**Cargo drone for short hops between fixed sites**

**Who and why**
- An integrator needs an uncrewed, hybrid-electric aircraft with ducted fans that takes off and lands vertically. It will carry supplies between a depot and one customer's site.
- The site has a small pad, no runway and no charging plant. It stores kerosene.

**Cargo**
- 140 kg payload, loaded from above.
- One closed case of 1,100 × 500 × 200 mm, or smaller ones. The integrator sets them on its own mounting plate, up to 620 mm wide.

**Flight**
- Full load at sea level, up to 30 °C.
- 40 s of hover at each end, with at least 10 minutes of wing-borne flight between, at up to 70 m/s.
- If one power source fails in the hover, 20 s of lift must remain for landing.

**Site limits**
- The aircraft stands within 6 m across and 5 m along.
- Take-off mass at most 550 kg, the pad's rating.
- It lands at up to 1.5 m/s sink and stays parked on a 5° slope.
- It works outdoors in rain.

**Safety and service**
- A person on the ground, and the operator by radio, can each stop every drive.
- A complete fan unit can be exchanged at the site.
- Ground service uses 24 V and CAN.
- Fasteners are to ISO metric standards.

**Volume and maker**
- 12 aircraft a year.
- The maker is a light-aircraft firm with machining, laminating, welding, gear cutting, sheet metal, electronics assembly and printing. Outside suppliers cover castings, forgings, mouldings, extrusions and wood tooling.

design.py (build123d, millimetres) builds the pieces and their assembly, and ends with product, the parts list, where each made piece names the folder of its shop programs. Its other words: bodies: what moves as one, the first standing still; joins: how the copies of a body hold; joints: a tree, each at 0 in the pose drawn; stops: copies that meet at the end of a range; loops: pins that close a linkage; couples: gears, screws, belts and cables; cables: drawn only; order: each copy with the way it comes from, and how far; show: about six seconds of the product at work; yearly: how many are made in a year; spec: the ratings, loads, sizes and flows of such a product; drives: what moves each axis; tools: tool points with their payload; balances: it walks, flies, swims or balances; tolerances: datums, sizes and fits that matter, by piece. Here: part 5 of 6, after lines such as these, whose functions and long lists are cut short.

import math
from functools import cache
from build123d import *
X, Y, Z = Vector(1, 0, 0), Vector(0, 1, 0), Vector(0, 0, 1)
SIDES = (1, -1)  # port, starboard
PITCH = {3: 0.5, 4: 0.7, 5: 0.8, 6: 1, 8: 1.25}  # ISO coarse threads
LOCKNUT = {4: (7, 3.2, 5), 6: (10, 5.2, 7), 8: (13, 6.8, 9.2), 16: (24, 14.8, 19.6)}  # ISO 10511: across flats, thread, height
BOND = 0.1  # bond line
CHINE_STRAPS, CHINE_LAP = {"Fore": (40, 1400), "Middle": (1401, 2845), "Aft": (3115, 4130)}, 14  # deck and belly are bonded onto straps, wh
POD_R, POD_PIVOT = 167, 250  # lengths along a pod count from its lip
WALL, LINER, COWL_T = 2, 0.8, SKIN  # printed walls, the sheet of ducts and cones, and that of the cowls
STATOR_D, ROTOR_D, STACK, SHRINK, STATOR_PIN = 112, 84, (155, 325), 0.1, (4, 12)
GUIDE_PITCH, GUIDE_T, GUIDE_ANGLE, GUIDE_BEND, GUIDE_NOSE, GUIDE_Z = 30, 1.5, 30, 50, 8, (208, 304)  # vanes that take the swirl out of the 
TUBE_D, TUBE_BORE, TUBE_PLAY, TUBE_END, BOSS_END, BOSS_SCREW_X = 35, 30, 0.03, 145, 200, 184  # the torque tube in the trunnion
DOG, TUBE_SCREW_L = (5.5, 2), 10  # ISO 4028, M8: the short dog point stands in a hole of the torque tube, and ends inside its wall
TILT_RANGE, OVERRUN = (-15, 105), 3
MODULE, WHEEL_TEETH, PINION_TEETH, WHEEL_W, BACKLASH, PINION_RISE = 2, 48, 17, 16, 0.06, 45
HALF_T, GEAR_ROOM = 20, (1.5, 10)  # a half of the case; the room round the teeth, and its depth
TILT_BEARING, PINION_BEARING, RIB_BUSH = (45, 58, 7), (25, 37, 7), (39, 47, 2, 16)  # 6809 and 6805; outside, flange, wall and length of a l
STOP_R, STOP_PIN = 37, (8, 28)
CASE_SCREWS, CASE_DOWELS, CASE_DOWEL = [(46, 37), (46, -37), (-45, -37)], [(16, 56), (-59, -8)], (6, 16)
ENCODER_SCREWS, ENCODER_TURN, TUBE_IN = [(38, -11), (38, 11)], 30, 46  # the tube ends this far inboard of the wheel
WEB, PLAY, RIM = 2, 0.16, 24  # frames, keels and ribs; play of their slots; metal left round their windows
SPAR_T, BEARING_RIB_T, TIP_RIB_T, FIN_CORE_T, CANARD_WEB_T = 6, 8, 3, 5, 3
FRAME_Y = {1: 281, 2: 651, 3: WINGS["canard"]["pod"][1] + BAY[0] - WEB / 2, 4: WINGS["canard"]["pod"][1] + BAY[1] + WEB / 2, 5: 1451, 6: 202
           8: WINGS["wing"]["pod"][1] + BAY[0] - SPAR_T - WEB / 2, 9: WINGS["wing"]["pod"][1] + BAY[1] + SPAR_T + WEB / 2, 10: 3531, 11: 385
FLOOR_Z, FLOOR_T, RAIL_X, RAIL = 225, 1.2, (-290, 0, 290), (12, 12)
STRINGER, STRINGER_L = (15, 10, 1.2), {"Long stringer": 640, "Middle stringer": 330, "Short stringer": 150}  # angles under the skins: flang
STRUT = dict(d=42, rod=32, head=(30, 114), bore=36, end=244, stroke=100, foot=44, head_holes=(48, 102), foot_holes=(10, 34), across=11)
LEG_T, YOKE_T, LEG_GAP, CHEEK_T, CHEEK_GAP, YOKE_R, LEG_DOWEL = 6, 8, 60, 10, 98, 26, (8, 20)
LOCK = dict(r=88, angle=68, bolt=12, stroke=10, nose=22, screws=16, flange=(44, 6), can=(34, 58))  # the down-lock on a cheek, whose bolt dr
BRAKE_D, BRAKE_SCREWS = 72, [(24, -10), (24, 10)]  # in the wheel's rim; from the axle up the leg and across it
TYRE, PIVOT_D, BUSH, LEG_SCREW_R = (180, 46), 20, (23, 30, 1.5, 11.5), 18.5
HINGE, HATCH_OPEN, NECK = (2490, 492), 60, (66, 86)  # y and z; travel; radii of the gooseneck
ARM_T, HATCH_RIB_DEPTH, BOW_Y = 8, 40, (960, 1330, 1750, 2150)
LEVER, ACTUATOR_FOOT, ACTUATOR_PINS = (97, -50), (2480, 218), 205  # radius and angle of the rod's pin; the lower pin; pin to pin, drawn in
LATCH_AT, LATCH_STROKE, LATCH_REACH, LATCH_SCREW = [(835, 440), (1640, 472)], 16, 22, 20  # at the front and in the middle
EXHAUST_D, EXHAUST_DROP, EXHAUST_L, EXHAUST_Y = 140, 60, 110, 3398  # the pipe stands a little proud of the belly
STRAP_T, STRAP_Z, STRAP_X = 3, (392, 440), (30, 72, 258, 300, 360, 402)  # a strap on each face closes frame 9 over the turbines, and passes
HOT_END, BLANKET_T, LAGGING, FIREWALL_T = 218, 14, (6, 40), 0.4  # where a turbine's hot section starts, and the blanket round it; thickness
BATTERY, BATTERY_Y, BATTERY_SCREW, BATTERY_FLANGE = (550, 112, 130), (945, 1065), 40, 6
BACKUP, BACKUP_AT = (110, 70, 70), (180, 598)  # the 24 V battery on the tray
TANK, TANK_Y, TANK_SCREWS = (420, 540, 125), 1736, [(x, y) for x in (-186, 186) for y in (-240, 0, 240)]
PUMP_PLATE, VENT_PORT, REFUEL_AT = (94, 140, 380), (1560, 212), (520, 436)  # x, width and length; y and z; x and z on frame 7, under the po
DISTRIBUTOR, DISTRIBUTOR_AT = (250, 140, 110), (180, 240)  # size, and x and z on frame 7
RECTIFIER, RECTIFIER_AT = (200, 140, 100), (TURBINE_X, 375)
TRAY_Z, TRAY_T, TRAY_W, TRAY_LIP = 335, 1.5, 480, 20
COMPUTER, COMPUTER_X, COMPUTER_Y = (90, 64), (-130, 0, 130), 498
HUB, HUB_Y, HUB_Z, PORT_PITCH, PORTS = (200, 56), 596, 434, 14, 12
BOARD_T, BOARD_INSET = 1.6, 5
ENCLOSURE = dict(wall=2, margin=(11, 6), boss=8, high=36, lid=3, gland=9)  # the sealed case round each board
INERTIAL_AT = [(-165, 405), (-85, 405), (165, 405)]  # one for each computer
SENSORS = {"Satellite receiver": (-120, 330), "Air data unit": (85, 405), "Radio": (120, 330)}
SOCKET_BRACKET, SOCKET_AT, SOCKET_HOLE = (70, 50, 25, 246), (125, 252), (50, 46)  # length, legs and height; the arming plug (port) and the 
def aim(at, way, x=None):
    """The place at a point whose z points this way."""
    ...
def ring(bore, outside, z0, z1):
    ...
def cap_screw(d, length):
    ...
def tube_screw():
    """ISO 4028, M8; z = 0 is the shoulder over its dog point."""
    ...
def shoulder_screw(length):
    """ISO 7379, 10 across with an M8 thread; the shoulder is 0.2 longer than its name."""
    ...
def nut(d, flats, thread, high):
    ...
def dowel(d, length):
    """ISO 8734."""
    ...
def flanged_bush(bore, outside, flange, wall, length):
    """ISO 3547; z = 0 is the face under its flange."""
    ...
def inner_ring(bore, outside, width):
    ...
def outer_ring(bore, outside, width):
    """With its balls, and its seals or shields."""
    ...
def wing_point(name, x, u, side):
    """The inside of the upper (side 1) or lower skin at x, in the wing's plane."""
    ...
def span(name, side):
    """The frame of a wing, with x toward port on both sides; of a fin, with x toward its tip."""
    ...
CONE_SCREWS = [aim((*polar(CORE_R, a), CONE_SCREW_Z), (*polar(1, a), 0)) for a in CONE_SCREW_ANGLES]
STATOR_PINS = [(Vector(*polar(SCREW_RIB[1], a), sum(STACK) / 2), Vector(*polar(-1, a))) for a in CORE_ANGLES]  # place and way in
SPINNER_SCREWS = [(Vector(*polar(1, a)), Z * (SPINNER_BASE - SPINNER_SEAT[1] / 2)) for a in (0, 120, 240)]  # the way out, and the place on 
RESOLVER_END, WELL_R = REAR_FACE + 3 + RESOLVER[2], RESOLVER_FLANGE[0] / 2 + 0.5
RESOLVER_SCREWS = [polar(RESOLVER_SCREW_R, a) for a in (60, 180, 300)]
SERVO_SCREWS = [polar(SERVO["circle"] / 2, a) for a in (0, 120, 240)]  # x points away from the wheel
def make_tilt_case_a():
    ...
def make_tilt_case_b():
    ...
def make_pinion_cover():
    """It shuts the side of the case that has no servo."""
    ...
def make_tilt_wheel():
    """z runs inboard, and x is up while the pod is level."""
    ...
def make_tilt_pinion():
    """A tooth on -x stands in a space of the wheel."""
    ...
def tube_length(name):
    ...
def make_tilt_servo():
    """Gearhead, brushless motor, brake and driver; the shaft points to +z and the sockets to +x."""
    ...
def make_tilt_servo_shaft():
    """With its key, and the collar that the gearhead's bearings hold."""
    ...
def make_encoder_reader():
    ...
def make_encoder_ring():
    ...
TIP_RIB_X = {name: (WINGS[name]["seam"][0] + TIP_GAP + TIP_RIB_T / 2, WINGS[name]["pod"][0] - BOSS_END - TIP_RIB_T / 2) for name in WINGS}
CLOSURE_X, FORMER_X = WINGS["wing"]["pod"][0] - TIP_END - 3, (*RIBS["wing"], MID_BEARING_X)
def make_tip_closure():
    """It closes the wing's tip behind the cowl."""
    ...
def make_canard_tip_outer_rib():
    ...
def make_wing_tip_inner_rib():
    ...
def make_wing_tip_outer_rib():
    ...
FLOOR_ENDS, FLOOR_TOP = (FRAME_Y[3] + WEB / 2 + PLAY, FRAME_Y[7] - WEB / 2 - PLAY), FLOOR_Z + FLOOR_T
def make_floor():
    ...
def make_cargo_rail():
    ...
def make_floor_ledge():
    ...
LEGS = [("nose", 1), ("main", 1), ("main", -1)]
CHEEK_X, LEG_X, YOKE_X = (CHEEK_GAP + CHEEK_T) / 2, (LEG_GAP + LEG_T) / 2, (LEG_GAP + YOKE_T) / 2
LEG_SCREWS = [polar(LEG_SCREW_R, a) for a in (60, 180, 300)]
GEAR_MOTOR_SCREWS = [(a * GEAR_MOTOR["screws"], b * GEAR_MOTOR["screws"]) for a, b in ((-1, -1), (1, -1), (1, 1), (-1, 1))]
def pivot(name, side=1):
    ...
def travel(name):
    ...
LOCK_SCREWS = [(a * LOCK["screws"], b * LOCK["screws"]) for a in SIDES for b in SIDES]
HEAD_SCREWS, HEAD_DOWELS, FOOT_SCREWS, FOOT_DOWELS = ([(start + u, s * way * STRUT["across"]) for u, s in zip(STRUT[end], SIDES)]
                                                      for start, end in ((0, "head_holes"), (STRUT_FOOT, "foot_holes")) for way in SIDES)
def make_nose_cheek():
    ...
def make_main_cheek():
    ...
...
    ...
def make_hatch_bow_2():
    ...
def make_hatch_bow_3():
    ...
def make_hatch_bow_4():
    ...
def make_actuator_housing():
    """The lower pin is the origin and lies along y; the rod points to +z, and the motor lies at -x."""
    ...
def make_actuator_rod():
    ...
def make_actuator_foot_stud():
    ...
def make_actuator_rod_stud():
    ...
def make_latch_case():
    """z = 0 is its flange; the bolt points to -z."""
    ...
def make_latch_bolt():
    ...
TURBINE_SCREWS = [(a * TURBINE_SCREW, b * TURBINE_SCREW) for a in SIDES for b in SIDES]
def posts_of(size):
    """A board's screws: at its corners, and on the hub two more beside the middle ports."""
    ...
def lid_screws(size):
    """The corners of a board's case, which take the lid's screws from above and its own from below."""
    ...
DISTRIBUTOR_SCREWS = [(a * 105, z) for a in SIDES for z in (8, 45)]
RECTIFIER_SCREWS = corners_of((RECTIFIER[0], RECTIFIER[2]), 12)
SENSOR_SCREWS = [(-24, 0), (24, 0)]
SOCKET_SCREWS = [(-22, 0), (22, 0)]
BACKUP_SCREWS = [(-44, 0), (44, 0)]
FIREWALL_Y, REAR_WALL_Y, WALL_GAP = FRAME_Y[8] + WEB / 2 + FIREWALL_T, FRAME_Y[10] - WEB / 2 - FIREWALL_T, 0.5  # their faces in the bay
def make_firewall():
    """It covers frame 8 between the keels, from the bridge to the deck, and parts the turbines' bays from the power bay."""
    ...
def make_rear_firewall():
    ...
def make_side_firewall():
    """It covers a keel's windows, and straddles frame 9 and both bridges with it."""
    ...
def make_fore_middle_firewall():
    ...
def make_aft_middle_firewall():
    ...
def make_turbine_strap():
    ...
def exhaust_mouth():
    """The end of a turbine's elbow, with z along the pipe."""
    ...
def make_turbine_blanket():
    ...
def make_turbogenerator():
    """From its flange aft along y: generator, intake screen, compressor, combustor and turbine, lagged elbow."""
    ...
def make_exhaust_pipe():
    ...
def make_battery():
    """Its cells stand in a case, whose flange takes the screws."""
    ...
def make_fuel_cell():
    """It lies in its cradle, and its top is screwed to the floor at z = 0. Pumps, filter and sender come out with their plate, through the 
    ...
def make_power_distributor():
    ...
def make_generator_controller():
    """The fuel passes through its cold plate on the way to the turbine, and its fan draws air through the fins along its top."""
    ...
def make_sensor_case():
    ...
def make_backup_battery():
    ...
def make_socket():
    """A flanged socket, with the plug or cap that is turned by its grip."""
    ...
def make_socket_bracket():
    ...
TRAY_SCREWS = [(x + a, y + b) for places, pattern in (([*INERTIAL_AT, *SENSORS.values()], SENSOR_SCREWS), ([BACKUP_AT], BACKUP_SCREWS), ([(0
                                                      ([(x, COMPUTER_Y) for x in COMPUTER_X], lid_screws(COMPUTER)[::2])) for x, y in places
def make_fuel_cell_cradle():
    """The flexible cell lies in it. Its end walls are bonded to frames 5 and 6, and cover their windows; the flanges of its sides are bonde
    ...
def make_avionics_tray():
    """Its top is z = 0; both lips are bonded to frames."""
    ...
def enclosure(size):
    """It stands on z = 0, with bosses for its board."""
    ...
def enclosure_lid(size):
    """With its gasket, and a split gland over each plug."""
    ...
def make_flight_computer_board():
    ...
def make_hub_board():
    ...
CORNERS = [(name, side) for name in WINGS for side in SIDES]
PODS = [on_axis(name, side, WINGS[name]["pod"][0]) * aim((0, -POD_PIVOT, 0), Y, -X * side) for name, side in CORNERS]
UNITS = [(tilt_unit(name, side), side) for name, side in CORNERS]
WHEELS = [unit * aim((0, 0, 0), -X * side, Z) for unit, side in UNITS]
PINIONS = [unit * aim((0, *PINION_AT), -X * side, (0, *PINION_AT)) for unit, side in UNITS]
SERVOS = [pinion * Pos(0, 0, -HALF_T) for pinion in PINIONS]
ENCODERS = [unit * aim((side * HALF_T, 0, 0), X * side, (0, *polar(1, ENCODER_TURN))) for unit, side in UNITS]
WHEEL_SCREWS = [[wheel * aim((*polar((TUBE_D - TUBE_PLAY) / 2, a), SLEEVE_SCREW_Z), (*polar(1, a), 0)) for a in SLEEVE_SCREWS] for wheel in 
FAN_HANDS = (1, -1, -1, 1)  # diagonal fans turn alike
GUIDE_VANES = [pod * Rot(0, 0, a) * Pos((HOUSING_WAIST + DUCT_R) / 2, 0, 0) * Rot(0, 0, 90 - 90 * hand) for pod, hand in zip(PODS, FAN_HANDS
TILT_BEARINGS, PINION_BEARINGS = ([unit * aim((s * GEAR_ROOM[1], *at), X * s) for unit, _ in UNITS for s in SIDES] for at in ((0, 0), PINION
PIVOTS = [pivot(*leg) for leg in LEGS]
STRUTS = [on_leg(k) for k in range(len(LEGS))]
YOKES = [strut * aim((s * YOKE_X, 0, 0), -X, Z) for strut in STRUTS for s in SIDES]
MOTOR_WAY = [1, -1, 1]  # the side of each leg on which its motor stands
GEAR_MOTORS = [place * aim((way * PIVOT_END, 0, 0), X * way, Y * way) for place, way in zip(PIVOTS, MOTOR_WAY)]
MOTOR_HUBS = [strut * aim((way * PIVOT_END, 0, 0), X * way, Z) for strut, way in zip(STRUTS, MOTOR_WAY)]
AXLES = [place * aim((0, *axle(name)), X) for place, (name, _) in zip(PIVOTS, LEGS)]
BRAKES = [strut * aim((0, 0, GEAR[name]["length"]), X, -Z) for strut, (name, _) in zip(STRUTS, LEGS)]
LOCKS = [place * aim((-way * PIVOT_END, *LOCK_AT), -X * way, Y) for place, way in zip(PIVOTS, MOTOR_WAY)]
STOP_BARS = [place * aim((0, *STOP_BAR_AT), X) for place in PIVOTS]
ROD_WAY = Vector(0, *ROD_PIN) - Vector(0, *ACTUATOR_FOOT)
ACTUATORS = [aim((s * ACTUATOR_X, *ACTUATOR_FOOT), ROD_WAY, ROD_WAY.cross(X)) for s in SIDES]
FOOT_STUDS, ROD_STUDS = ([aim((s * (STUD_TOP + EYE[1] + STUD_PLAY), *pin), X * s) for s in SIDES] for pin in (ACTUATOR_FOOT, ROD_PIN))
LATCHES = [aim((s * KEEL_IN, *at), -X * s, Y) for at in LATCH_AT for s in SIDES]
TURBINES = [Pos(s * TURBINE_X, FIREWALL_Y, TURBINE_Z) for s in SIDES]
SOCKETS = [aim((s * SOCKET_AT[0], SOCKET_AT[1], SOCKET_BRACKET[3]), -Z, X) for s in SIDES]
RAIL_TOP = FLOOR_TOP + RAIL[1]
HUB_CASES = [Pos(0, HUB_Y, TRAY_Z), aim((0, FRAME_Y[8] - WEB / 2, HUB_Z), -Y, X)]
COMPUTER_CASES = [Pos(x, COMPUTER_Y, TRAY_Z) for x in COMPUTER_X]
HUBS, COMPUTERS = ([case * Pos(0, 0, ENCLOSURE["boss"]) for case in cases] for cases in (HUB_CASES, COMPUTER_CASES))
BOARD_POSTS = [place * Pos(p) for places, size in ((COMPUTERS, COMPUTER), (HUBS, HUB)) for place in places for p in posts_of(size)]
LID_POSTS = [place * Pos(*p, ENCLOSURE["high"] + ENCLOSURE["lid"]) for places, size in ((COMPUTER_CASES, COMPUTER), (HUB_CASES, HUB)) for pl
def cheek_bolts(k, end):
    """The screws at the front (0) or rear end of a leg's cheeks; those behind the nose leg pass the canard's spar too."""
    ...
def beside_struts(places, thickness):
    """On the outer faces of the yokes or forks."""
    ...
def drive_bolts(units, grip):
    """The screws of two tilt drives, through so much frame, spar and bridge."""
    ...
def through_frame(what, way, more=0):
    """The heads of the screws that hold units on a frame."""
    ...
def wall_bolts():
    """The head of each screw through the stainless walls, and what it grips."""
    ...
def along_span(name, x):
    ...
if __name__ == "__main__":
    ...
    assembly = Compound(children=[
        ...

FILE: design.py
        *[place * make_canard_tip_outer_rib() for place in along_span("canard", TIP_RIB_X["canard"][1])],  # Canard tip outer rib
        *[place * make_wing_tip_inner_rib() for place in along_span("wing", TIP_RIB_X["wing"][0])],  # Wing tip inner rib
        *[place * make_wing_tip_outer_rib() for place in along_span("wing", TIP_RIB_X["wing"][1])],  # Wing tip outer rib
        *[place * make_tip_closure() for place in along_span("wing", CLOSURE_X)],  # Tip closure

        *[unit * aim((-HALF_T, 0, 0), X, Y) * make_tilt_case_a() for unit, _ in UNITS],  # Tilt case A
        *[unit * aim((HALF_T, 0, 0), -X, Y) * make_tilt_case_b() for unit, _ in UNITS],  # Tilt case B
        *[unit * aim((-CASE_DOWEL[1] / 2, *p), X) * dowel(*CASE_DOWEL) for unit, _ in UNITS for p in CASE_DOWELS],  # Case dowel
        *[unit * aim((-HALF_T, *p), -X) * cap_screw(5, 35) for unit, _ in UNITS for p in CASE_SCREWS],  # Case screw
        *[place * cap_screw(5, 20) for place in drive_bolts(UNITS[:2], WEB + SPAR_T)],  # Drive screw
        *[place * cap_screw(5, 25) for place in drive_bolts(UNITS[2:], WEB + 2 * SPAR_T)],  # Bridge screw
        *[place * outer_ring(*TILT_BEARING) for place in TILT_BEARINGS],  # Tilt bearing outer ring
        *[place * inner_ring(*TILT_BEARING) for place in TILT_BEARINGS],  # Tilt bearing inner ring
        *[place * outer_ring(*PINION_BEARING) for place in PINION_BEARINGS],  # Pinion bearing outer ring
        *[place * inner_ring(*PINION_BEARING) for place in PINION_BEARINGS],  # Pinion bearing inner ring
        *[place * make_tilt_pinion() for place in PINIONS],  # Tilt pinion
        *[place * make_tilt_servo() for place in SERVOS],  # Tilt servo
        *[place * make_tilt_servo_shaft() for place in SERVOS],  # Tilt servo shaft
        *[place * Pos(0, 0, HALF_T + WEB / 2) * make_pinion_cover() for place in PINIONS],  # Pinion cover
        *[place * Pos(*p, HALF_T + WEB) * cap_screw(6, 55) for place in PINIONS for p in SERVO_SCREWS],  # Servo screw
        *[place * make_tilt_wheel() for place in WHEELS],  # Tilt wheel
        *[place * tube_screw() for places in WHEEL_SCREWS for place in places],  # Wheel set screw
        *[place * Pos(-STOP_R, 0, -STOP_PIN[1] / 2) * dowel(*STOP_PIN) for place in WHEELS],  # Stop pin
        *[place * make_encoder_reader() for place in ENCODERS],  # Tilt encoder reader
        *[place * make_encoder_ring() for place in ENCODERS],  # Tilt encoder ring
        *[place * Pos(*p, 7) * cap_screw(3, 12) for place in ENCODERS for p in ENCODER_SCREWS],  # Encoder screw

        *[PIVOTS[0] * Pos(s * CHEEK_X, 0, 0) * make_nose_cheek() for s in SIDES],  # Nose cheek
        *[place * Pos(s * CHEEK_X, 0, 0) * make_main_cheek() for place in PIVOTS[1:] for s in SIDES],  # Main cheek
        *[place * cap_screw(5, 20) for k in range(len(LEGS)) for end in (0, 1) for place in cheek_bolts(k, end)],  # Cheek screw
        *[place * aim((s * CHEEK_GAP / 2, 0, 0), -X * s) * flanged_bush(PIVOT_D, *BUSH) for place in PIVOTS for s in SIDES],  # Pivot bush
        *[place * Pos(0, 0, -PIVOT_END) * make_leg_pivot() for place in MOTOR_HUBS],  # Leg pivot
        *[place * make_leg_yoke() for place in YOKES],  # Leg yoke
        *[place * make_strut_cylinder() for place in STRUTS],  # Shock strut cylinder
        *[place * make_strut_rod() for place in STRUTS],  # Shock strut rod
        *[place * cap_screw(8, 20) for place in beside_struts(HEAD_SCREWS, YOKE_T)],  # Yoke screw
        *[place * cap_screw(8, 20) for place in beside_struts(FOOT_SCREWS, LEG_T)],  # Fork screw
        *[place * Pos(0, 0, -LEG_DOWEL[1]) * dowel(*LEG_DOWEL) for place in beside_struts(HEAD_DOWELS, YOKE_T)],  # Yoke dowel
        *[place * Pos(0, 0, -LEG_DOWEL[1]) * dowel(*LEG_DOWEL) for place in beside_struts(FOOT_DOWELS, LEG_T)],  # Fork dowel
        *[PIVOTS[0] * Pos(s * LEG_X, 0, 0) * make_nose_leg_plate() for s in SIDES],  # Nose leg plate
        *[pivot("main", s) * Pos(-s * LEG_X, 0, 0) * make_main_leg_inner_plate() for s in SIDES],  # Main leg inner plate
        *[pivot("main", s) * Pos(s * LEG_X, 0, 0) * make_main_leg_outer_plate() for s in SIDES],  # Main leg outer plate
        *[place * cap_screw(5, 20) for place in beside_struts(LEG_SCREWS, YOKE_T)],  # Leg screw
        *[place * make_wheel_axle() for place in AXLES],  # Wheel axle
        *[place * aim((0, 0, s * (LEG_X + LEG_T / 2)), Z * s) * cap_screw(8, 20) for place in AXLES for s in SIDES],  # Axle screw
        *[place * make_wheel_hub() for place in AXLES],  # Wheel hub
        *[place * make_tyre() for place in AXLES],  # Tyre
        *[place * make_stop_bar() for place in STOP_BARS],  # Stop bar
        *[place * make_wheel_brake() for place in BRAKES],  # Wheel brake
        *[place * Pos(*p, LEG_GAP / 2 + LEG_T) * cap_screw(5, 16) for place in BRAKES for p in BRAKE_SCREWS],  # Brake screw
        *[place * make_lock_case() for place in LOCKS],  # Down-lock case
        *[place * make_lock_bolt() for place in LOCKS],  # Down-lock bolt
        *[place * Pos(*p, LOCK["flange"][1]) * cap_screw(5, 16) for place in LOCKS for p in LOCK_SCREWS],  # Down-lock screw
        *[place * make_gear_motor() for place in GEAR_MOTORS],  # Gear motor
        *[place * make_gear_motor_hub() for place in MOTOR_HUBS],  # Gear motor hub
        *[place * aim((*p, -CHEEK_T), -Z) * cap_screw(5, 20) for place in GEAR_MOTORS for p in GEAR_MOTOR_SCREWS],  # Gear motor screw
        *[place * aim((-12, 0, GEAR_PIN_Z), X) * dowel(5, 24) for place in MOTOR_HUBS],  # Gear dowel

        *[Pos(s * ARM_X, 0, 0) * make_hatch_arm() for s in SIDES],  # Hatch arm
        *[Pos(s * HATCH_RIB_X, 0, 0) * make_hatch_rib() for s in SIDES],  # Hatch rib
        Pos(0, BOW_Y[0], 0) * make_hatch_bow_1(),  # Hatch bow 1-1
        Pos(0, BOW_Y[1], 0) * make_hatch_bow_2(),  # Hatch bow 2-1
        Pos(0, BOW_Y[2], 0) * make_hatch_bow_3(),  # Hatch bow 3-1
        Pos(0, BOW_Y[3], 0) * make_hatch_bow_4(),  # Hatch bow 4-1
        *[Pos(s * (KEEL_IN - POST_T / 2), 0, 0) * make_hinge_post() for s in SIDES],  # Hinge post
        *[aim((s * KEEL_OUT, *HINGE), X * s) * shoulder_screw(12) for s in SIDES],  # Hinge pin
        *[aim((s * KEEL_OUT, *HINGE), X * s) * ring(10.5, 18, 0, 1.6) for s in SIDES],  # Hinge washer
        *[place * make_actuator_housing() for place in ACTUATORS],  # Hatch actuator housing
        *[place * Pos(0, 0, ROD_WAY.length - ACTUATOR_PINS) * make_actuator_rod() for place in ACTUATORS],  # Hatch actuator rod
        *[place * make_actuator_foot_stud() for place in FOOT_STUDS],  # Actuator foot stud
        *[place * make_actuator_rod_stud() for place in ROD_STUDS],  # Actuator rod stud
        *[place * ring(6.4, 12, 0, 1.6) for place in (*FOOT_STUDS, *ROD_STUDS)],  # Stud washer
        *[place * Pos(0, 0, 1.6) * cap_screw(6, 55) for place in FOOT_STUDS],  # Foot stud screw
        *[place * Pos(0, 0, 1.6) * cap_screw(6, 40) for place in ROD_STUDS],  # Rod stud screw
        *[place * make_latch_case() for place in LATCHES],  # Latch case
        *[place * make_latch_bolt() for place in LATCHES],  # Latch bolt
        *[place * aim((s * LATCH_SCREW, 0, -WEB), -Z) * cap_screw(4, 12) for place in LATCHES for s in SIDES],  # Latch screw

        *[aim((0, FRAME_Y[k] + s * WEB / 2, FLOOR_Z), -Z, -X * s) * make_floor_ledge() for k, s in ((3, 1), (7, -1))],  # Floor ledge
        Pos(0, 0, FLOOR_Z + FLOOR_T / 2) * make_floor(),  # Floor-1
        *[Pos(x, 0, FLOOR_TOP) * make_cargo_rail() for x in RAIL_X],  # Cargo rail
        Location() * make_fuel_cell_cradle(),  # Fuel cell cradle-1
        Pos(0, TANK_Y, FLOOR_Z) * make_fuel_cell(),  # Fuel cell-1
        *[Pos(x, TANK_Y + y, FLOOR_TOP) * cap_screw(5, 12) for x, y in TANK_SCREWS],  # Fuel cell screw
        *[Pos(0, y, RAIL_TOP) * make_battery() for y in BATTERY_Y],  # Battery
        *[Pos(x, y + s * BATTERY_SCREW, RAIL_TOP + BATTERY_FLANGE) * cap_screw(6, 16) for y in BATTERY_Y for x in RAIL_X[::2] for s in SIDES],  # Battery screw
        *[aim((s * DISTRIBUTOR_AT[0], FRAME_Y[7] + WEB / 2, DISTRIBUTOR_AT[1]), Y, X) * make_power_distributor() for s in SIDES],  # Power distributor
        *[aim((s * RECTIFIER_AT[0], FRAME_Y[7] + WEB / 2, RECTIFIER_AT[1]), Y, X) * make_generator_controller() for s in SIDES],  # Generator controller
        *[place * cap_screw(5, 12) for place in through_frame("power", -1)],  # Equipment screw
        Pos(0, FIREWALL_Y - FIREWALL_T / 2, 0) * make_firewall(),  # Firewall-1
        Pos(0, REAR_WALL_Y + FIREWALL_T / 2, 0) * make_rear_firewall(),  # Rear firewall-1
        *[Pos(s * (KEEL_IN - FIREWALL_T / 2), 0, 0) * make_side_firewall() for s in SIDES],  # Side firewall
        Location() * make_fore_middle_firewall(),  # Fore middle firewall-1
        Location() * make_aft_middle_firewall(),  # Aft middle firewall-1
        *[place * cap_screw(4, 10) for place, _ in wall_bolts()],  # Firewall screw
        *[place * aim((0, 0, -grip), -Z) * nut(4, *LOCKNUT[4]) for place, grip in wall_bolts()],  # Firewall nut
        *[place * make_turbogenerator() for place in TURBINES],  # Turbogenerator
        *[place * cap_screw(6, 12) for place in through_frame("turbine", -1)],  # Turbine screw
        *[place * exhaust_mouth() * make_exhaust_pipe() for place in TURBINES],  # Exhaust pipe
        *[place * exhaust_mouth() * Pos(0, 0, 4) * ring(EXHAUST_D + BOND, EXHAUST_D + 2 * LAGGING[0], 0, LAGGING[1]) for place in TURBINES],  # Exhaust lagging
        *[place * aim((0, 0, 0), Y, X) * make_turbine_blanket() for place in TURBINES],  # Turbine blanket
        *[Pos(0, FRAME_Y[9] + s * (WEB + STRAP_T) / 2, 0) * make_turbine_strap() for s in SIDES],  # Turbine strap
        *[place * cap_screw(6, 20) for place in through_frame("strap", 1, STRAP_T)],  # Strap bolt
        *[place * aim((0, 0, -WEB - 2 * STRAP_T), -Z) * nut(6, *LOCKNUT[6]) for place in through_frame("strap", 1, STRAP_T)],  # Strap nut
        aim((REFUEL_AT[0], FRAME_Y[7] + WEB / 2, REFUEL_AT[1]), Y, X) * make_socket(),  # Refuel coupling-1
        *[Pos(s * SOCKET_AT[0], FRAME_Y[1] - WEB / 2, SOCKET_BRACKET[3]) * Rot(0, 0, 180) * make_socket_bracket() for s in SIDES],  # Socket bracket
        SOCKETS[0] * make_socket(),  # Arming plug-1
        SOCKETS[1] * make_socket(),  # Ground socket-1
        *[place * cap_screw(4, 12) for place in (*through_frame("refuel", -1), *(socket * aim((*p, -WEB), -Z) for socket in SOCKETS for p in SOCKET_SCREWS))],  # Socket screw
        Pos(0, 0, TRAY_Z) * make_avionics_tray(),  # Avionics tray-1
        *[place * enclosure(COMPUTER) for place in COMPUTER_CASES],  # Computer case
        *[place * enclosure_lid(COMPUTER) for place in COMPUTER_CASES],  # Computer case lid
        *[place * enclosure(HUB) for place in HUB_CASES],  # Hub case
        *[place * enclosure_lid(HUB) for place in HUB_CASES],  # Hub case lid
        *[place * make_flight_computer_board() for place in COMPUTERS],  # Flight computer board
        *[place * make_hub_board() for place in HUBS],  # Hub board

        *[place * Pos(0, 0, BOARD_T) * cap_screw(3, 6) for place in BOARD_POSTS],  # Board screw
        *[place * cap_screw(3, 12) for place in LID_POSTS],  # Lid screw
        *[Pos(*at, TRAY_Z) * make_sensor_case() for at in INERTIAL_AT],  # Inertial unit
        Pos(*SENSORS["Satellite receiver"], TRAY_Z) * make_sensor_case(),  # Satellite receiver-1
        Pos(*SENSORS["Air data unit"], TRAY_Z) * make_sensor_case(),  # Air data unit-1
        Pos(*SENSORS["Radio"], TRAY_Z) * make_sensor_case(),  # Radio-1
        Pos(*BACKUP_AT, TRAY_Z) * make_backup_battery(),  # Backup battery-1
        *[aim((*p, TRAY_Z - TRAY_T), -Z) * cap_screw(4, 12) for p in TRAY_SCREWS],  # Tray screw
        *[place * cap_screw(4, 12) for place in through_frame("hub", 1, FIREWALL_T)],  # Hub case screw
    ])


# ---------------------------------------------------------------- the product: pieces
SHEET, ALLOY, DURAL = "aluminium 5052-H32", "aluminium 6061-T6", "aluminium 7075-T6"
STEEL, GEAR_STEEL, STAINLESS = "alloy steel 42CrMo4", "case-hardening steel 16MnCr5", "stainless steel 304"
BLACK, YELLOW = "#16161a gloss paint", "#c9b80e paint"
HANDS = ("port", "starboard")
LEVELS = ("upper", "lower")
PANELS = [f"{part} {half} {hand}" for half in ("deck", "belly") for part in ("Fore", "Aft") for hand in HANDS]
WING_SKINS = [f"{part} {level} skin {hand}" for part in ("Canard", "Wing", "Canard tip", "Wing tip") for level in LEVELS for hand in HANDS]
STRAPS = [f"{part} chine strap {hand}" for hand in HANDS for part in CHINE_STRAPS]
FIN_SKINS = [f"Fin {face} skin {hand}" for face in ("inner", "outer") for hand in HANDS]
BELLY_LIDS = [f"{name} {hand}" for name in ("Nose lid", "Main lid") for hand in HANDS]
LIDS = ["Cargo hatch", "Nose panel", "Rear panel", "Nose door", *(f"{name} {hand}" for name in ("Hexagon cover", "Main door") for hand in HANDS), *BELLY_LIDS]
WING_RIBS = {"canard": ("Canard inner rib", "Canard outer rib", "Canard seam rib"), "wing": ("Wing inner rib", "Wing outer rib", "Wing bearing rib", "Wing seam rib")}
NOSE_RIBS, TAIL_RIBS = ([f"Wing {part} rib {k + 1}" for k in range(len(FORMER_X))] for part in ("nose", "tail"))
TIP_RIBS = {"canard": ("Canard tip inner rib", "Canard tip outer rib"), "wing": ("Wing tip outer rib", "Wing tip inner rib", "Tip closure")}
FIN_RIB_NAMES = ("Fin root rib", "Fin middle rib", "Fin tip rib")
BOWS = [f"Hatch bow {k + 1}" for k in range(len(BOW_Y))]


def made(material, finish, *names):
    return {name: {"folder": name.lower().replace(" ", "_"), "material": material, "finish": finish} for name in names}


def standard(size, *names):
    return {name: {"bought": size} for name in names}


def unit(bought, material, finish, grams, threads=()):
    return {"bought": bought, "material": material, "finish": finish, "grams": grams, **({"threads": list(threads)} if threads else {})}


def thread(d, start, end, male=False):
    return {"male": male, "d": d, "pitch": PITCH[d], "from": list(start), "to": list(end)}


def taps(d, places, z0, z1):
    return [thread(d, (*p, z0), (*p, z1)) for p in places]


def strut_taps(places, depth):
    return [thread(8, (s * LEG_GAP / 2, v, u), (s * (LEG_GAP / 2 - depth), v, u)) for s in SIDES for u, v in places]


def board_case(name, size, grams):
    """A bought case and its lid."""
    high, boss, what = ENCLOSURE["high"], ENCLOSURE["boss"], " x ".join(str(side + 2 * margin) for side, margin in zip(size, ENCLOSURE["margin"]))
    threads = [*taps(3, posts_of(size), boss, boss - 6), *taps(3, lid_screws(size), high, high - 12), *taps(4, lid_screws(size), 0, 12)]
    return {name: unit(f"electronics case {what} x {high}, IP67, with pressure vent", "aluminium", "aluminium", grams[0], threads),
            f"{name} lid": unit(f"lid {what}, IP67, with silicone gasket and split cable glands", "aluminium", "aluminium", grams[1])}


FAN_MOTOR = "frameless permanent-magnet motor 112 x 170, rotor 84, 800 V, 68 N m, 85 N m peak, 19000 rpm, class H, with thermistors"
TILT_SERVO = "brushless planetary servo motor 62 mm, 24 V, 14 rpm, 37 N m, 70 N m peak, IP65, with driver, encoder, dual CAN and power-off brake"
TILT_ENCODER = "absolute magnetic ring encoder, bore 45, 18 bit, IP67"
WORM_MOTOR = "hollow-shaft worm gear motor 24 V, 3 rpm, 25 N m, self-locking, IP65, with driver, encoder and two limit switches"
SHOCK_STRUT = "oleo-pneumatic shock strut 42 x 32, stroke 100, 9 kN, rod splined against turning, with end stops"
WHEEL = "aircraft wheel 180 x 46, bore 20, sealed ball bearings, pneumatic tyre, 300 kg static, 900 kg at landing, with spring-applied disc brake 20 N m, released by 24 V"
DOWN_LOCK = "solenoid locking bolt 24 V, hardened bolt 12, stroke 10, 15 kN in shear, spring-closed, IP65, with driver and position switch"
LINEAR_ACTUATOR = "electric linear actuator 24 V, 600 N, 6 mm/s, stroke 100, self-locking, with position feedback"
BOLT_LATCH = "solenoid bolt latch 24 V, stroke 16, spring-closed, with driver and position switch"
PIECES = {
    **made(SHEET, BLACK, *PANELS, *WING_SKINS, *FIN_SKINS, *LIDS, "Inlet cowl", "Barrel", "Aft cowl", "Fan case", "Duct", "Aft duct", "Guide vane"),
    **made(ALLOY, BLACK, "Nose cap", "Tail cap", "Tip closure", "Fin tip rib", "Front carrier CW", "Front carrier CCW", "Rear carrier"),
    **made(ALLOY, "aluminium", *(f"Frame {k}" for k in FRAME_Y), "Keel", *WING_RIBS["canard"], *WING_RIBS["wing"], *NOSE_RIBS, *TAIL_RIBS, *TIP_RIBS["canard"], *TIP_RIBS["wing"][:2],
           *FIN_RIB_NAMES[:2], "Cover tab", "Floor", "Floor ledge", "Cargo rail", "Socket bracket", *BOWS, "Hinge post", "Nose cheek", "Main cheek", "Tilt case A", "Tilt case B",
           "Pinion cover", "Motor housing", "Fan hub", "Lid rib", *STRINGER_L),
    **made(SHEET, "aluminium", "Avionics tray", "Fuel cell cradle", *STRAPS),
    **made(DURAL, "aluminium", "Canard front spar", "Canard rear spar", "Canard web", "Wing front spar", "Wing rear spar", "Trunnion", "Leg yoke", "Nose leg plate", "Main leg inner plate",
           "Main leg outer plate", "Leg pivot", "Stop bar", "Front wing bridge", "Rear wing bridge", "Fin core", "Fin doubler", "Hatch arm", "Hatch rib", "Turbine strap"),
    **made(STEEL, "blackened steel", "Fan shaft", "Wheel axle", "Actuator foot stud", "Actuator rod stud", "Canard torque tube", "Wing torque tube"),
    **made(GEAR_STEEL, "blackened steel", "Tilt wheel", "Tilt pinion"),
    **made(STAINLESS, "stainless steel", "Exhaust pipe", "Firewall", "Rear firewall", "Side firewall", "Fore middle firewall", "Aft middle firewall"),
    **made(SHEET, YELLOW, "Tail cone", "Nozzle", "Nozzle strut"),
    **made("ASA", "black plastic", "Cable vane", "Hub fairing"),
    **made(DURAL, YELLOW, "Fan rotor CW", "Fan rotor CCW"),
    **made(ALLOY, YELLOW, "Spinner"),
    **made("FR4", "green", "Flight computer board", "Hub board"),
    # Every screw is set with medium thread lock.
    **standard("ISO4762 M3x6", "Board screw"), **standard("ISO4762 M3x8", "Resolver screw"), **standard("ISO4762 M3x12", "Encoder screw", "Lid screw"),
    **standard("ISO4762 M4x12", "Latch screw", "Socket screw", "Tray screw", "Hub case screw"), **standard("ISO4762 M4x20", "Rib screw"),
    **standard("ISO4762 M4x30", "Housing screw"),
    **standard("ISO4762 M5x12", "Fuel cell screw", "Equipment screw"), **standard("ISO4762 M5x16", "Rotor screw", "Brake screw", "Down-lock screw"), **standard("ISO4762 M5x25", "Bridge screw"),
    **standard("ISO4762 M5x20", "Drive screw", "Cheek screw", "Leg screw", "Gear motor screw"), **standard("ISO4762 M5x35", "Case screw"),
    **standard("ISO4762 M6x12", "Turbine screw"), **standard("ISO4762 M6x16", "Battery screw"), **standard("ISO4762 M6x20", "Strap bolt"), **standard("ISO4762 M6x30", "Trunnion screw"),
    **standard("ISO4762 M6x40", "Rod stud screw"), **standard("ISO4762 M6x55", "Foot stud screw", "Servo screw"), **standard("ISO7089 M6", "Stud washer"),
    **standard("ISO4762 M8x20", "Axle screw", "Yoke screw", "Fork screw"), **standard("ISO4762 M8x25", "Spar bolt"),
    "Spinner screw": {"bought": "ISO10642 M4x16", "finish": YELLOW},
    **standard("ISO4762 M4x10", "Firewall screw"), **standard("ISO10511 M4", "Firewall nut"),
    **standard("ISO7040 M6", "Strap nut"), **standard("ISO7040 M8", "Spar nut"), **standard("ISO10511 M16x1.5", "Shaft nut"),
    **{name: unit("short dog point set screw M8 x 10, ISO 4028, 45H", "alloy steel 45H", "blackened steel", 2.5, [thread(8, (0, 0, TUBE_SCREW_L - DOG[1]), (0, 0, 0), True)])
       for name in ("Wheel set screw", "Trunnion set screw")},
    **{name: unit(f"hardened dowel {d} m6 x {length}, ISO 8734", "hardened steel", "ground steel", grams)
       for name, (d, length), grams in (("Stop pin", STOP_PIN, 11), ("Case dowel", CASE_DOWEL, 3.5), ("Stator pin", STATOR_PIN, 1.2), ("Gear dowel", (5, 24), 3.7),
                                        ("Yoke dowel", LEG_DOWEL, 7.8), ("Fork dowel", LEG_DOWEL, 7.8))},
    **standard("BEARING 6004", "Fan bearing outer ring", "Fan bearing inner ring"), **standard("BEARING 6805", "Pinion bearing outer ring", "Pinion bearing inner ring"),
    **{f"Tilt bearing {part} ring": unit("sealed ball bearing 6809, 45 x 58 x 7", "bearing steel", "ground steel", grams) for part, grams in (("outer", 25), ("inner", 15))},
    **{name: {"bought": "ISO7380 M4x6", "finish": "blackened steel"} for name in ("Cover screw", "Cone screw")},
    "Hinge washer": unit("small washer M10, ISO 7092, 10.5 x 18 x 1.6", "steel", "zinc steel", 2),
    "Duct grommet": unit("oval cable grommet for a slot 14 x 38, EPDM", "rubber", "black rubber", 2.2),
    "Lead bush": unit("cable bush for a hole of 8, PTFE", "PTFE", "white plastic", 0.3),
    "Vane liner": unit("oval cable grommet for a slot 13 x 31, silicone", "silicone", "black rubber", 0.9),
    "Tube bush": unit("cable bush for a bore of 30, nylon", "pa6", "black plastic", 1.8),
    "Pitot tube": unit("stainless capillary tube 4 x 0.5 x 30", STAINLESS, "stainless steel", 1.3),
    "Containment wrap": unit("aramid tape 60 x 0.4, ten turns", "aramid fabric", "yellow fabric", 230),
    "Turbine blanket": unit("microporous insulation blanket 14 thick in stainless foil, 1000 C", "ceramic fibre felt", "white felt", 370),
    "Exhaust lagging": unit("ceramic fibre sleeve 140 x 6 x 40, 1200 C", "ceramic fibre felt", "white felt", 40),
    "Key": unit("parallel key DIN6885 A 6 x 6 x 32, steel C45", "steel C45", "bright steel", 8.7),
    "Bearing circlip": {**unit("bore circlip DIN 472 42 x 1.75, groove 44.5 x 1.85", "spring steel", "blackened spring steel", 5.4), "flexible": True},  # pliers squeeze it into its groove
    "Wave washer": {**unit("wave spring washer for bearing 6004, 41.6 x 35 x 0.5, 75 N", "spring steel", "bright steel", 1.6), "flexible": True},
    **{name: unit(f"flanged composite bush {bore} x {outside} x {length}, flange {flange}", "mild steel strip with sintered bronze and PTFE lining", "tin-plated steel", grams)
       for name, bore, (outside, flange, _, length), grams in (("Pivot bush", PIVOT_D, BUSH, 12), ("Rib bush", TUBE_D, RIB_BUSH, 36))},
    "Hinge pin": unit("shoulder screw 10 x 12, M8, ISO 7379, 12.9", "alloy steel 12.9", "blackened steel", 20, [thread(8, (0, 0, 0), (0, 0, -13), True)]),
    "Fan motor stator": unit(FAN_MOTOR, "electrical steel and copper", "copper", 5200),
    "Fan motor rotor": unit(FAN_MOTOR, "sleeved magnets on a spoked steel core", "dark grey steel", 3300),
    "Fan controller": unit("round silicon carbide inverter 800 V, 240 A, finned for the jet, IP67, dual CAN", "aluminium", "aluminium", 2000,
                           [thread(4, *(tuple((place * Pos(0, 0, -LINER - z)).position) for z in (0, 10))) for place in CONE_SCREWS] + taps(3, RESOLVER_SCREWS, RESOLVER_END, RESOLVER_END - 9)),
    "Resolver stator": unit("frameless resolver 44 x 12, bore 12, with flange", "electrical steel and copper", "copper", 80),
    "Resolver rotor": unit("frameless resolver 44 x 12, bore 12, with flange", "electrical steel and copper", "steel", 30),
    "Tilt servo": unit(TILT_SERVO, "steel and aluminium", "black paint", 1650, taps(6, SERVO_SCREWS, 0, -16)),
    "Tilt servo shaft": unit(TILT_SERVO, "steel", "steel", 52),
    "Tilt encoder reader": unit(TILT_ENCODER, "PBT", "black plastic", 16),
    "Tilt encoder ring": unit(TILT_ENCODER, "stainless steel", "steel", 38),
    "Gear motor": unit(WORM_MOTOR, "aluminium and steel", "dark grey paint", 1100, taps(5, GEAR_MOTOR_SCREWS, 0, 13)),
    "Gear motor hub": unit(WORM_MOTOR, "steel", "steel", 120),
    "Shock strut cylinder": unit(SHOCK_STRUT, "aluminium", "aluminium", 720, strut_taps(HEAD_SCREWS, STRUT_TAP)),
    "Shock strut rod": unit(SHOCK_STRUT, "steel and aluminium", "chrome", 720, strut_taps(FOOT_SCREWS, STRUT_TAP + YOKE_T - LEG_T)),
    "Wheel hub": unit(WHEEL, "aluminium", "aluminium", 350),
    "Tyre": unit(WHEEL, "rubber", "black rubber", 450),
    "Wheel brake": unit(WHEEL, "steel, copper and aluminium", "dark grey paint", 380, taps(5, BRAKE_SCREWS, LEG_GAP / 2, LEG_GAP / 2 - 12)),
    "Down-lock case": unit(DOWN_LOCK, "steel and copper", "zinc steel", 340),
    "Down-lock bolt": unit(DOWN_LOCK, "hardened steel", "steel", 48),
    "Hatch actuator housing": unit(LINEAR_ACTUATOR, "aluminium and zinc", "aluminium", 723),
    "Hatch actuator rod": unit(LINEAR_ACTUATOR, "stainless steel", "chrome", 277),
    "Latch case": unit(BOLT_LATCH, "steel and copper", "zinc steel", 160, taps(4, [(s * LATCH_SCREW, 0) for s in SIDES], 0, 12)),
    "Latch bolt": unit(BOLT_LATCH, "steel", "steel", 28),
    "Turbogenerator": unit("turbogenerator 800 V, 280 kW, 340 kW for 30 s, kerosene, with starter, fire detector and spring-closed fuel shut-off", "nickel alloy, steel and aluminium", "stainless steel", 30000,
                           [thread(6, (x, 0, z), (x, 14, z)) for x, z in TURBINE_SCREWS]),
    "Generator controller": unit("active rectifier 800 V, 430 A, IP67, with engine controller, fuel-cooled plate and fan", "aluminium", "aluminium", 4000, taps(5, RECTIFIER_SCREWS, 0, 12)),
    "Power distributor": unit("distribution unit 800 V, 450 A, 600 A for 30 s, IP67: contactors, bus tie, precharge, fuses, insulation monitor, two-way 24 V 40 A converter", "aluminium", "orange paint", 2500,
                              taps(5, [(x, -z) for x, z in DISTRIBUTOR_SCREWS], 0, 12)),
    "Battery": unit("high-rate lithium battery 800 V, 1.8 Ah, 1440 Wh, 130 A for 25 s, IP67, with management system, thermistors, fuse and a contactor in each pole",
                    "lithium cells in an aluminium case", "blue paint", 12000),
    "Backup battery": unit("lithium iron phosphate battery 24 V, 2.5 Ah, 40 A, IP67, with protection, thermistor, fuse and output relay", "lithium cells in an aluminium case", "blue paint", 750,
                           taps(4, BACKUP_SCREWS, 0, 12)),
    "Fuel cell": unit("crash-resistant fuel cell 27 l, with fill valve, vent and roll-over valve, level sender, filter and two 24 V pumps", "coated aramid fabric", "dark grey plastic", 2200,
                      taps(5, TANK_SCREWS, 0, -12)),
    "Refuel coupling": unit("dry-break fuel coupling with cap, flanged, for a hose of 14", "aluminium", "aluminium", 90, taps(4, SOCKET_SCREWS, 0, 12)),
    "Arming plug": unit("arming plug with socket, 24 V interlock loop, emergency stop", "PBT", "red plastic", 60, taps(4, SOCKET_SCREWS, 0, 12)),
    "Ground socket": unit("ground power and service socket with cap, 24 V, 40 A, CAN", "PBT", "black plastic", 60, taps(4, SOCKET_SCREWS, 0, 12)),
    **board_case("Computer case", COMPUTER, (140, 80)), **board_case("Hub case", HUB, (220, 170)),
    **{name: unit(f"{what}, 24 V, CAN, IP67", "aluminium", "dark grey paint", 140, taps(4, SENSOR_SCREWS, 0, 12)) for name, what in
       zip((*SENSORS, "Inertial unit"), ("dual satellite receiver", "air data unit with pressure altimeter", "dual-link telemetry radio", "inertial measurement unit"))},
}


# ---------------------------------------------------------------- the product: bodies, joints, joins and order
def of(name, k=0, each=1):
    """The copies of a piece that belong to the k-th pod, leg or side."""
    return [f"{name}-{k * each + n + 1}" for n in range(each)]


def one(name, k=0):
    return of(name, k)[0]


def ones(k, *names):
    return [one(name, k) for name in names]


def several(k, counts):
    return [copy for name, each in counts.items() for copy in of(name, k, each)]


def xyz(v):
    return [round(c, 4) for c in v]


def way_of(place, v=Z):
    return (place * Pos(v)).position - place.position


def put(copies, way=None, travel=60):
    return {"put": [copies] if isinstance(copies, str) else copies, **({"from": xyz(way), "travel": travel} if way else {})}


def thread_in(copies, *moves):
    """Along several straight moves, listed from its place outward."""
    return {"put": [copies] if isinstance(copies, str) else copies, "path": [xyz(move) for move in moves]}


def wound(copy):
    return {"put": [copy], "in_place": "wound"}


def group(name, *order):
    return {"group": name, "steps": list(order)}


def rings(name, k):
    return ones(k, f"{name} outer ring", f"{name} inner ring")


def taper(name, side):
    """The way along which a wing or fin gets smaller all round, so that its skins slide on as one sleeve."""
    a, b = (sum((wing_point(name, x, 0.35, level) for level in SIDES), Vector()) for x in (0, 1))
    return way_of(span(name, side), Vector((b - a).X * (1 if name == "fin" else side), (b - a).Y, (b - a).Z).normalized())


def sleeve(label, skins, up, *order):
    """Two skins, welded along their edges on the bench, before any glue is near."""
    join("weld", *skins)
    BENCH.append(group(f"{label} sleeve", put(skins[1]), put(skins[0], up, 150), *order))


def hinge(name, on, at, axis, **more):
    return {"name": name, "type": "hinge", "on": on, "moves": name, "at": xyz(at), "axis": xyz(axis), **more}


def slide(name, on, place, way=Z, **more):
    return {"name": name, "type": "slide", "on": on, "moves": name, "at": xyz(place.position), "axis": xyz(way_of(place, way)), **more}


BODIES, JOINTS, JOINS, DRIVES, COUPLES, STOPS, BENCH = {"airframe": []}, [], [], [], [], [], []


def join(how, first, *others):
    JOINS.extend([first, other, how] for other in others)


def add_pod(k):
    """The pod with its tip and torque tube, and its fan. Spinner, fan, tail cone and inverter unscrew in place; the rest is changed as one unit."""
    (name, side), hand, pod, turn = CORNERS[k], HANDS[k % 2], PODS[k], "CW" if FAN_HANDS[k] > 0 else "CCW"
    label, title = f"{name} {hand}", name.title()
    aft, inward, up = way_of(pod), way_of(pod, X), way_of(span(name, side))
    rotor, front, tube = *ones(k // 2, f"Fan rotor {turn}", f"Front carrier {turn}"), one(f"{title} torque tube", k % 2)
    shaft, rear, housing = ones(k, "Fan shaft", "Rear carrier", "Motor housing")
    ribs, skins = ones(k % 2, *TIP_RIBS[name]), [one(f"{title} tip {level} skin {hand}") for level in LEVELS]
    vanes = of("Guide vane", k, len(GUIDE_VANES) // len(PODS))
    BODIES[f"{label} tilt"] = [*ones(k, "Inlet cowl", "Fan case", "Containment wrap", "Barrel", "Duct", "Duct grommet", "Aft cowl", "Aft duct", "Tail cone", "Nozzle", "Trunnion", "Cable vane",
                                     "Hub fairing", "Fan motor stator", "Fan controller", "Resolver stator", "Wave washer", "Tilt wheel", "Stop pin", "Tilt encoder ring",
                                     "Vane liner", "Tube bush", "Bearing circlip"), front, rear, housing, tube, *vanes, *ribs, *skins,
                               *several(k, {"Cone screw": 3, "Lead bush": 3, "Nozzle strut": 3, "Housing screw": 8, "Trunnion screw": 4, "Trunnion set screw": 2, "Wheel set screw": 2,
                                            "Fan bearing outer ring": 2, "Tilt bearing inner ring": 2, "Stator pin": 4, "Resolver screw": 3})]
    BODIES[f"{label} fan"] = [rotor, shaft, *ones(k, "Fan hub", "Spinner", "Shaft nut", "Key", "Fan motor rotor", "Resolver rotor"),
                              *several(k, {"Rotor screw": 6, "Spinner screw": 3, "Fan bearing inner ring": 2})]
    centre = (pod * Pos(0, 0, POD_PIVOT)).position
    JOINTS.extend([hinge(f"{label} tilt", "airframe", WHEELS[k].position, inward * side, range=list(TILT_RANGE)), hinge(f"{label} fan", f"{label} tilt", centre, aft * FAN_HANDS[k])])
    DRIVES.append({"joint": f"{label} fan", "by": ones(k, "Fan motor stator", "Fan motor rotor"), "rated": 68, "peak": 85, "speed": 114000, "brake": False})
    join("press", shaft, *ones(k, "Fan motor rotor", "Key"), *of("Fan bearing inner ring", k, 2))  # the magnet rotor is shrunk on and the key only tapped in
    join("press", front, one("Fan bearing outer ring", 2 * k))
    join("press", housing, one("Fan motor stator", k))
    join("glue", housing, *of("Stator pin", k, 4))  # m6 in a reamed hole, set with a retainer for 180 C
    join("press", one("Fan hub", k), shaft, one("Spinner", k))
    join("press", tube, one("Tube bush", k))
    join("glue", shaft, one("Resolver rotor", k))
    join("glue", housing, *vanes)  # with an aluminium-filled epoxy for 180 C, which carries the motor's heat into them
    join("glue", one("Duct", k), front, rear, one("Cable vane", k), *vanes)
    join("glue", front, *ones(k, "Barrel", "Inlet cowl", "Fan case", "Hub fairing"))
    join("glue", rear, *ones(k, "Barrel", "Aft cowl", "Aft duct", "Vane liner", "Cable vane"))
    join("press", rear, *of("Lead bush", k, 3))
    join("glue", *ones(k, "Fan case", "Containment wrap"))
    join("glue", tube, one("Trunnion", k), *ribs[:2])
    for strut in of("Nozzle strut", k, 3):
        join("weld", strut, *ones(k, "Tail cone", "Nozzle"))
    join("weld", *ones(k, "Inlet cowl", "Fan case"))
    join("weld", *ones(k, "Aft cowl", "Aft duct"))
    for skin in skins:
        join("glue", skin, *ribs)
    outer_rib, inner_rib = ones(k % 2, f"{title} tip outer rib", f"{title} tip inner rib")
    sleeve(f"{label} tip", skins, up, *(put(rib_name, -taper(name, side), 260) for rib_name in (*ribs[2:], outer_rib, inner_rib)))
    BENCH.extend([
        group(f"{label} spindle", put(shaft), put(one("Fan motor rotor", k), -aft, 290), put(rings("Fan bearing", 2 * k + 1), aft, 50)),
        group(f"{label} front carrier", put(front), put(rings("Fan bearing", 2 * k), aft, 30), put(one("Bearing circlip", k), aft, 30)),
        group(f"{label} rear carrier", put(rear), put(of("Lead bush", k, 3), -aft, 30)),
        group(f"{label} impeller", put(one("Fan hub", k)), put(rotor, aft, 80), put(of("Rotor screw", k, 6), aft, 60)),
        group(f"{label} inlet", put(one("Fan case", k)), wound(one("Containment wrap", k)), put(one("Inlet cowl", k), aft, 150)),
        group(f"{label} tail", put(one("Tail cone", k)), put(of("Nozzle strut", k, 3), aft, 220), put(one("Nozzle", k), aft, 200)),
        group(f"{label} outlet", put(one("Aft cowl", k)), put(one("Aft duct", k), -aft, 200)),
        group(f"{label} pod", put(housing), put(one("Fan motor stator", k), aft, 220),
              *(put(pin, -way_of(pod, way)) for pin, (_, way) in zip(of("Stator pin", k, 4), STATOR_PINS)), put(f"@{label} front carrier", -aft), put(of("Housing screw", 2 * k, 4), -aft),
              put(f"@{label} spindle", aft, 320), put(one("Key", k), inward, 40), put(one("Hub fairing", k), -aft, 100), put(one("Cable vane", k), inward, 160),
              *(put(vane, way_of(pod * Rot(0, 0, GUIDE_PITCH * n), X), 120) for n, vane in enumerate(vanes, 1)), put(one("Duct", k), aft, 260), put(one("Duct grommet", k), inward),
              put(one("Trunnion", k), inward), put(of("Trunnion screw", 2 * k, 2), -aft, 120), put(one("Wave washer", k), aft), put(f"@{label} rear carrier", aft), put(one("Vane liner", k), aft),
              put(of("Trunnion screw", 2 * k + 1, 2), aft), put(one("Fan controller", k), aft), put(of("Housing screw", 2 * k + 1, 4), aft, 140),
              put(ones(k, "Resolver stator", "Resolver rotor"), aft, 100), put(of("Resolver screw", k, 3), aft, 100),
              put(f"@{label} impeller", -aft, 100), put(one("Shaft nut", k), -aft), put(one("Spinner", k), -aft),
              *(put(screw, way_of(pod, out), 140) for screw, (out, _) in zip(of("Spinner screw", k, 3), SPINNER_SCREWS)),
              put(f"@{label} tail", aft, 140), *(put(screw, way_of(pod * place), 120) for screw, place in zip(of("Cone screw", k, 3), CONE_SCREWS)),
              put(tube, inward, 80), put(one("Trunnion set screw", 2 * k), aft, 420), put(one("Trunnion set screw", 2 * k + 1), -aft, 300),
              put(one("Barrel", k), -aft, 420), put(f"@{label} inlet", -aft, 200), put(f"@{label} outlet", aft, 320),
              put(f"@{label} tip sleeve", inward, tube_length(name)), put(one("Tube bush", k), inward))])


def add_tilt_drive(k):
    """With the wheel's two set screws out, the pod slides out with its tube, and the drive lifts out."""
    (name, side), (place, _) = CORNERS[k], UNITS[k]
    label, across = f"{name} {HANDS[k % 2]}", way_of(place, X)
    pinion, wheel, half_a, half_b = ones(k, "Tilt pinion", "Tilt wheel", "Tilt case A", "Tilt case B")
    BODIES[f"{label} pinion"] = [pinion, one("Tilt servo shaft", k), *of("Pinion bearing inner ring", k, 2)]
    JOINTS.append(hinge(f"{label} pinion", "airframe", PINIONS[k].position, -across))
    COUPLES.append({"follows": f"{label} pinion", "drive": f"{label} tilt", "ratio": -WHEEL_TEETH / PINION_TEETH, "between": [pinion, wheel]})
    DRIVES.append({"joint": f"{label} tilt", "by": ones(k, "Tilt servo", "Tilt servo shaft"), "rated": 100, "peak": 190, "speed": 30, "brake": True})
    join("press", wheel, one("Stop pin", k), *of("Tilt bearing inner ring", k, 2))
    join("press", pinion, *of("Pinion bearing inner ring", k, 2))
    join("press", half_b, *of("Case dowel", k, 2))
    join("glue", wheel, one("Tilt encoder ring", k))  # with a retainer that lets go when warmed
    for n, half in enumerate((half_b, half_a)):
        join("press", half, *ones(2 * k + n, "Tilt bearing outer ring", "Pinion bearing outer ring"))
    BENCH.extend([
        group(f"{label} gear wheel", put(wheel), put(one("Stop pin", k), across)),
        group(f"{label} case", put(half_b), put(rings("Tilt bearing", 2 * k), -across, 30), put(rings("Pinion bearing", 2 * k), -across, 30), put(of("Case dowel", k, 2), -across, 30)),
        group(f"{label} drive", put(half_a), put(rings("Tilt bearing", 2 * k + 1), across, 30), put(rings("Pinion bearing", 2 * k + 1), across, 30), put(f"@{label} gear wheel", across),
              put(pinion, across), put(f"@{label} case", across, 70), put(of("Case screw", k, 3), -across), put(ones(k, "Tilt servo", "Tilt servo shaft"), across * side),
              put(one("Pinion cover", k), -across * side), put(of("Servo screw", k, 3), -across * side, 90),
              put(ones(k, "Tilt encoder reader", "Tilt encoder ring"), across * side, 170), put(of("Encoder screw", k, 2), across * side, 170))])


LEG_NAMES = ("nose", "port", "starboard")
CHEEKS = [of("Nose cheek", 0, 2), of("Main cheek", 0, 2), of("Main cheek", 1, 2)]  # each pair with its port one first
LEG_PLATES = [of("Nose leg plate", 0, 2), ["Main leg outer plate-1", "Main leg inner plate-1"], ["Main leg inner plate-2", "Main leg outer plate-2"]]
DOORS = ones(0, "Nose door", "Main door port", "Main door starboard")


def add_leg(k):
    name, label, way = LEGS[k][0], LEG_NAMES[k], X * MOTOR_WAY[k]
    near, plates, yokes, strut = (0 if MOTOR_WAY[k] > 0 else 1), LEG_PLATES[k], of("Leg yoke", k, 2), ones(k, "Shock strut cylinder", "Shock strut rod")
    wheel, lock = ones(k, "Wheel hub", "Tyre", "Wheel brake"), ones(k, "Down-lock case", "Down-lock bolt")
    BODIES[f"{label} gear"] = [*yokes, strut[0], *ones(k, "Leg pivot", "Gear motor hub", "Gear dowel"), *several(k, {"Leg screw": 6, "Yoke screw": 4, "Yoke dowel": 4})]
    BODIES[f"{label} strut"] = [*plates, strut[1], DOORS[k], one("Wheel axle", k), wheel[2], *several(k, {"Fork screw": 4, "Fork dowel": 4, "Axle screw": 2, "Brake screw": 2})]
    BODIES[f"{label} wheel"], BODIES[f"{label} lock"] = wheel[:2], lock[1:]
    # The gas in a strut holds its rod out. The wheels aren't steered: it lands vertically with its brakes released, and they then hold it on a slope of 8 degrees.
    JOINTS.extend([hinge(f"{label} gear", "airframe", PIVOTS[k].position, X, range=[0, travel(name)], after={f"{label} lock": LOCK["stroke"]}),
                   slide(f"{label} strut", f"{label} gear", STRUTS[k] * Pos(0, 0, STRUT["end"]), -Z, range=[0, STRUT["stroke"]], after={f"{label} gear": travel(name)}, holds_by=strut),
                   hinge(f"{label} wheel", f"{label} strut", AXLES[k].position, X, holds_by=[wheel[2], wheel[0]]), slide(f"{label} lock", "airframe", LOCKS[k], range=[0, LOCK["stroke"]])])
    # The gear moves below 25 m/s. Its motor has no brake: the worm locks itself and holds the leg up; down, the stop bar and the lock take all the load
    DRIVES.extend([{"joint": f"{label} gear", "by": ones(k, "Gear motor", "Gear motor hub"), "rated": 25, "peak": 50, "speed": 18, "brake": True},
                   {"joint": f"{label} lock", "by": lock, "rated": 15, "peak": 40, "speed": 100, "brake": False}])
    STOPS.extend([{"joint": f"{label} gear", "at": travel(name), "between": [yokes[0], one("Stop bar", k)]}, {"joint": f"{label} strut", "at": STRUT["stroke"], "between": strut}])
    join("glue", DOORS[k], *plates)
    join("glue", one("Leg pivot", k), one("Gear dowel", k))  # like the strut's dowels, m6 in a reamed hole, set with retainer
    for n in (0, 1):
        join("press", CHEEKS[k][n], one("Pivot bush", 2 * k + n), one("Stop bar", k))
        for dowel_name, side_plate, lug in zip(("Yoke dowel", "Fork dowel"), (yokes[n], plates[n]), strut):
            for pin in of(dowel_name, 2 * k + n, 2):
                join("glue", pin, side_plate, lug)

    def side_of_leg(n, out):
        return [put(yokes[n], out, 110), put(of("Leg screw", 2 * k + n, 3), out, 110), put(plates[n], out, 110), put(several(2 * k + n, {"Yoke dowel": 2, "Fork dowel": 2}), out, 110)]

    def screws(n, out):
        return put(several(2 * k + n, {"Yoke screw": 2, "Fork screw": 2, "Axle screw": 1}), out, 110)
    BENCH.extend([
        group(f"{label} near cheek", put(CHEEKS[k][near]), put(one("Pivot bush", 2 * k + near), -way, 30), put(one("Stop bar", k), -way),
              put(ones(k, "Gear motor", "Gear motor hub"), way), put(of("Gear motor screw", k, 4), -way, 120)),
        group(f"{label} far cheek", put(CHEEKS[k][1 - near]), put(one("Pivot bush", 2 * k + 1 - near), way, 30), put(lock, -way), put(of("Down-lock screw", k, 4), -way, 80)),
        group(f"{label} leg", put(strut), put(one("Leg pivot", k), X, 200), *side_of_leg(0, X), put(one("Wheel axle", k), -X, 100), screws(0, X),
              put(wheel, -X, 150), put(of("Brake screw", k, 2), X), *side_of_leg(1, -X), screws(1, -X),
              put(f"@{label} near cheek", way, 140), put(one("Gear dowel", k), way_of(MOTOR_HUBS[k], -X), 220), put(f"@{label} far cheek", -way, 60))])


for k in range(len(CORNERS)):
    add_pod(k)
    add_tilt_drive(k)
for k in range(len(LEGS)):
    add_leg(k)

# The hatch, its two actuators and its latches. Hatch, covers and doors have no seals: rain runs through to the drains in the belly, past sealed units, and the cargo travels in closed cases.
HATCH_FRAME = [*of("Hatch arm", 0, 2), *of("Hatch rib", 0, 2), *ones(0, *BOWS)]
BODIES["hatch"] = ["Cargo hatch-1", *HATCH_FRAME, *of("Actuator rod stud", 0, 2), *of("Stud washer", 1, 2), *of("Rod stud screw", 0, 2)]
UNLATCHED = {f"{where} {hand} latch": LATCH_STROKE for where in ("front", "middle") for hand in HANDS}
JOINTS.append(hinge("hatch", "airframe", (0, *HINGE), -X, range=[0, HATCH_OPEN], after=UNLATCHED))
DRIVES.append({"joint": "hatch", "by": ones(0, "Hatch actuator housing", "Hatch actuator rod"), "rated": 95, "peak": 95, "speed": 4, "brake": True})
join("glue", "Cargo hatch-1", *HATCH_FRAME)
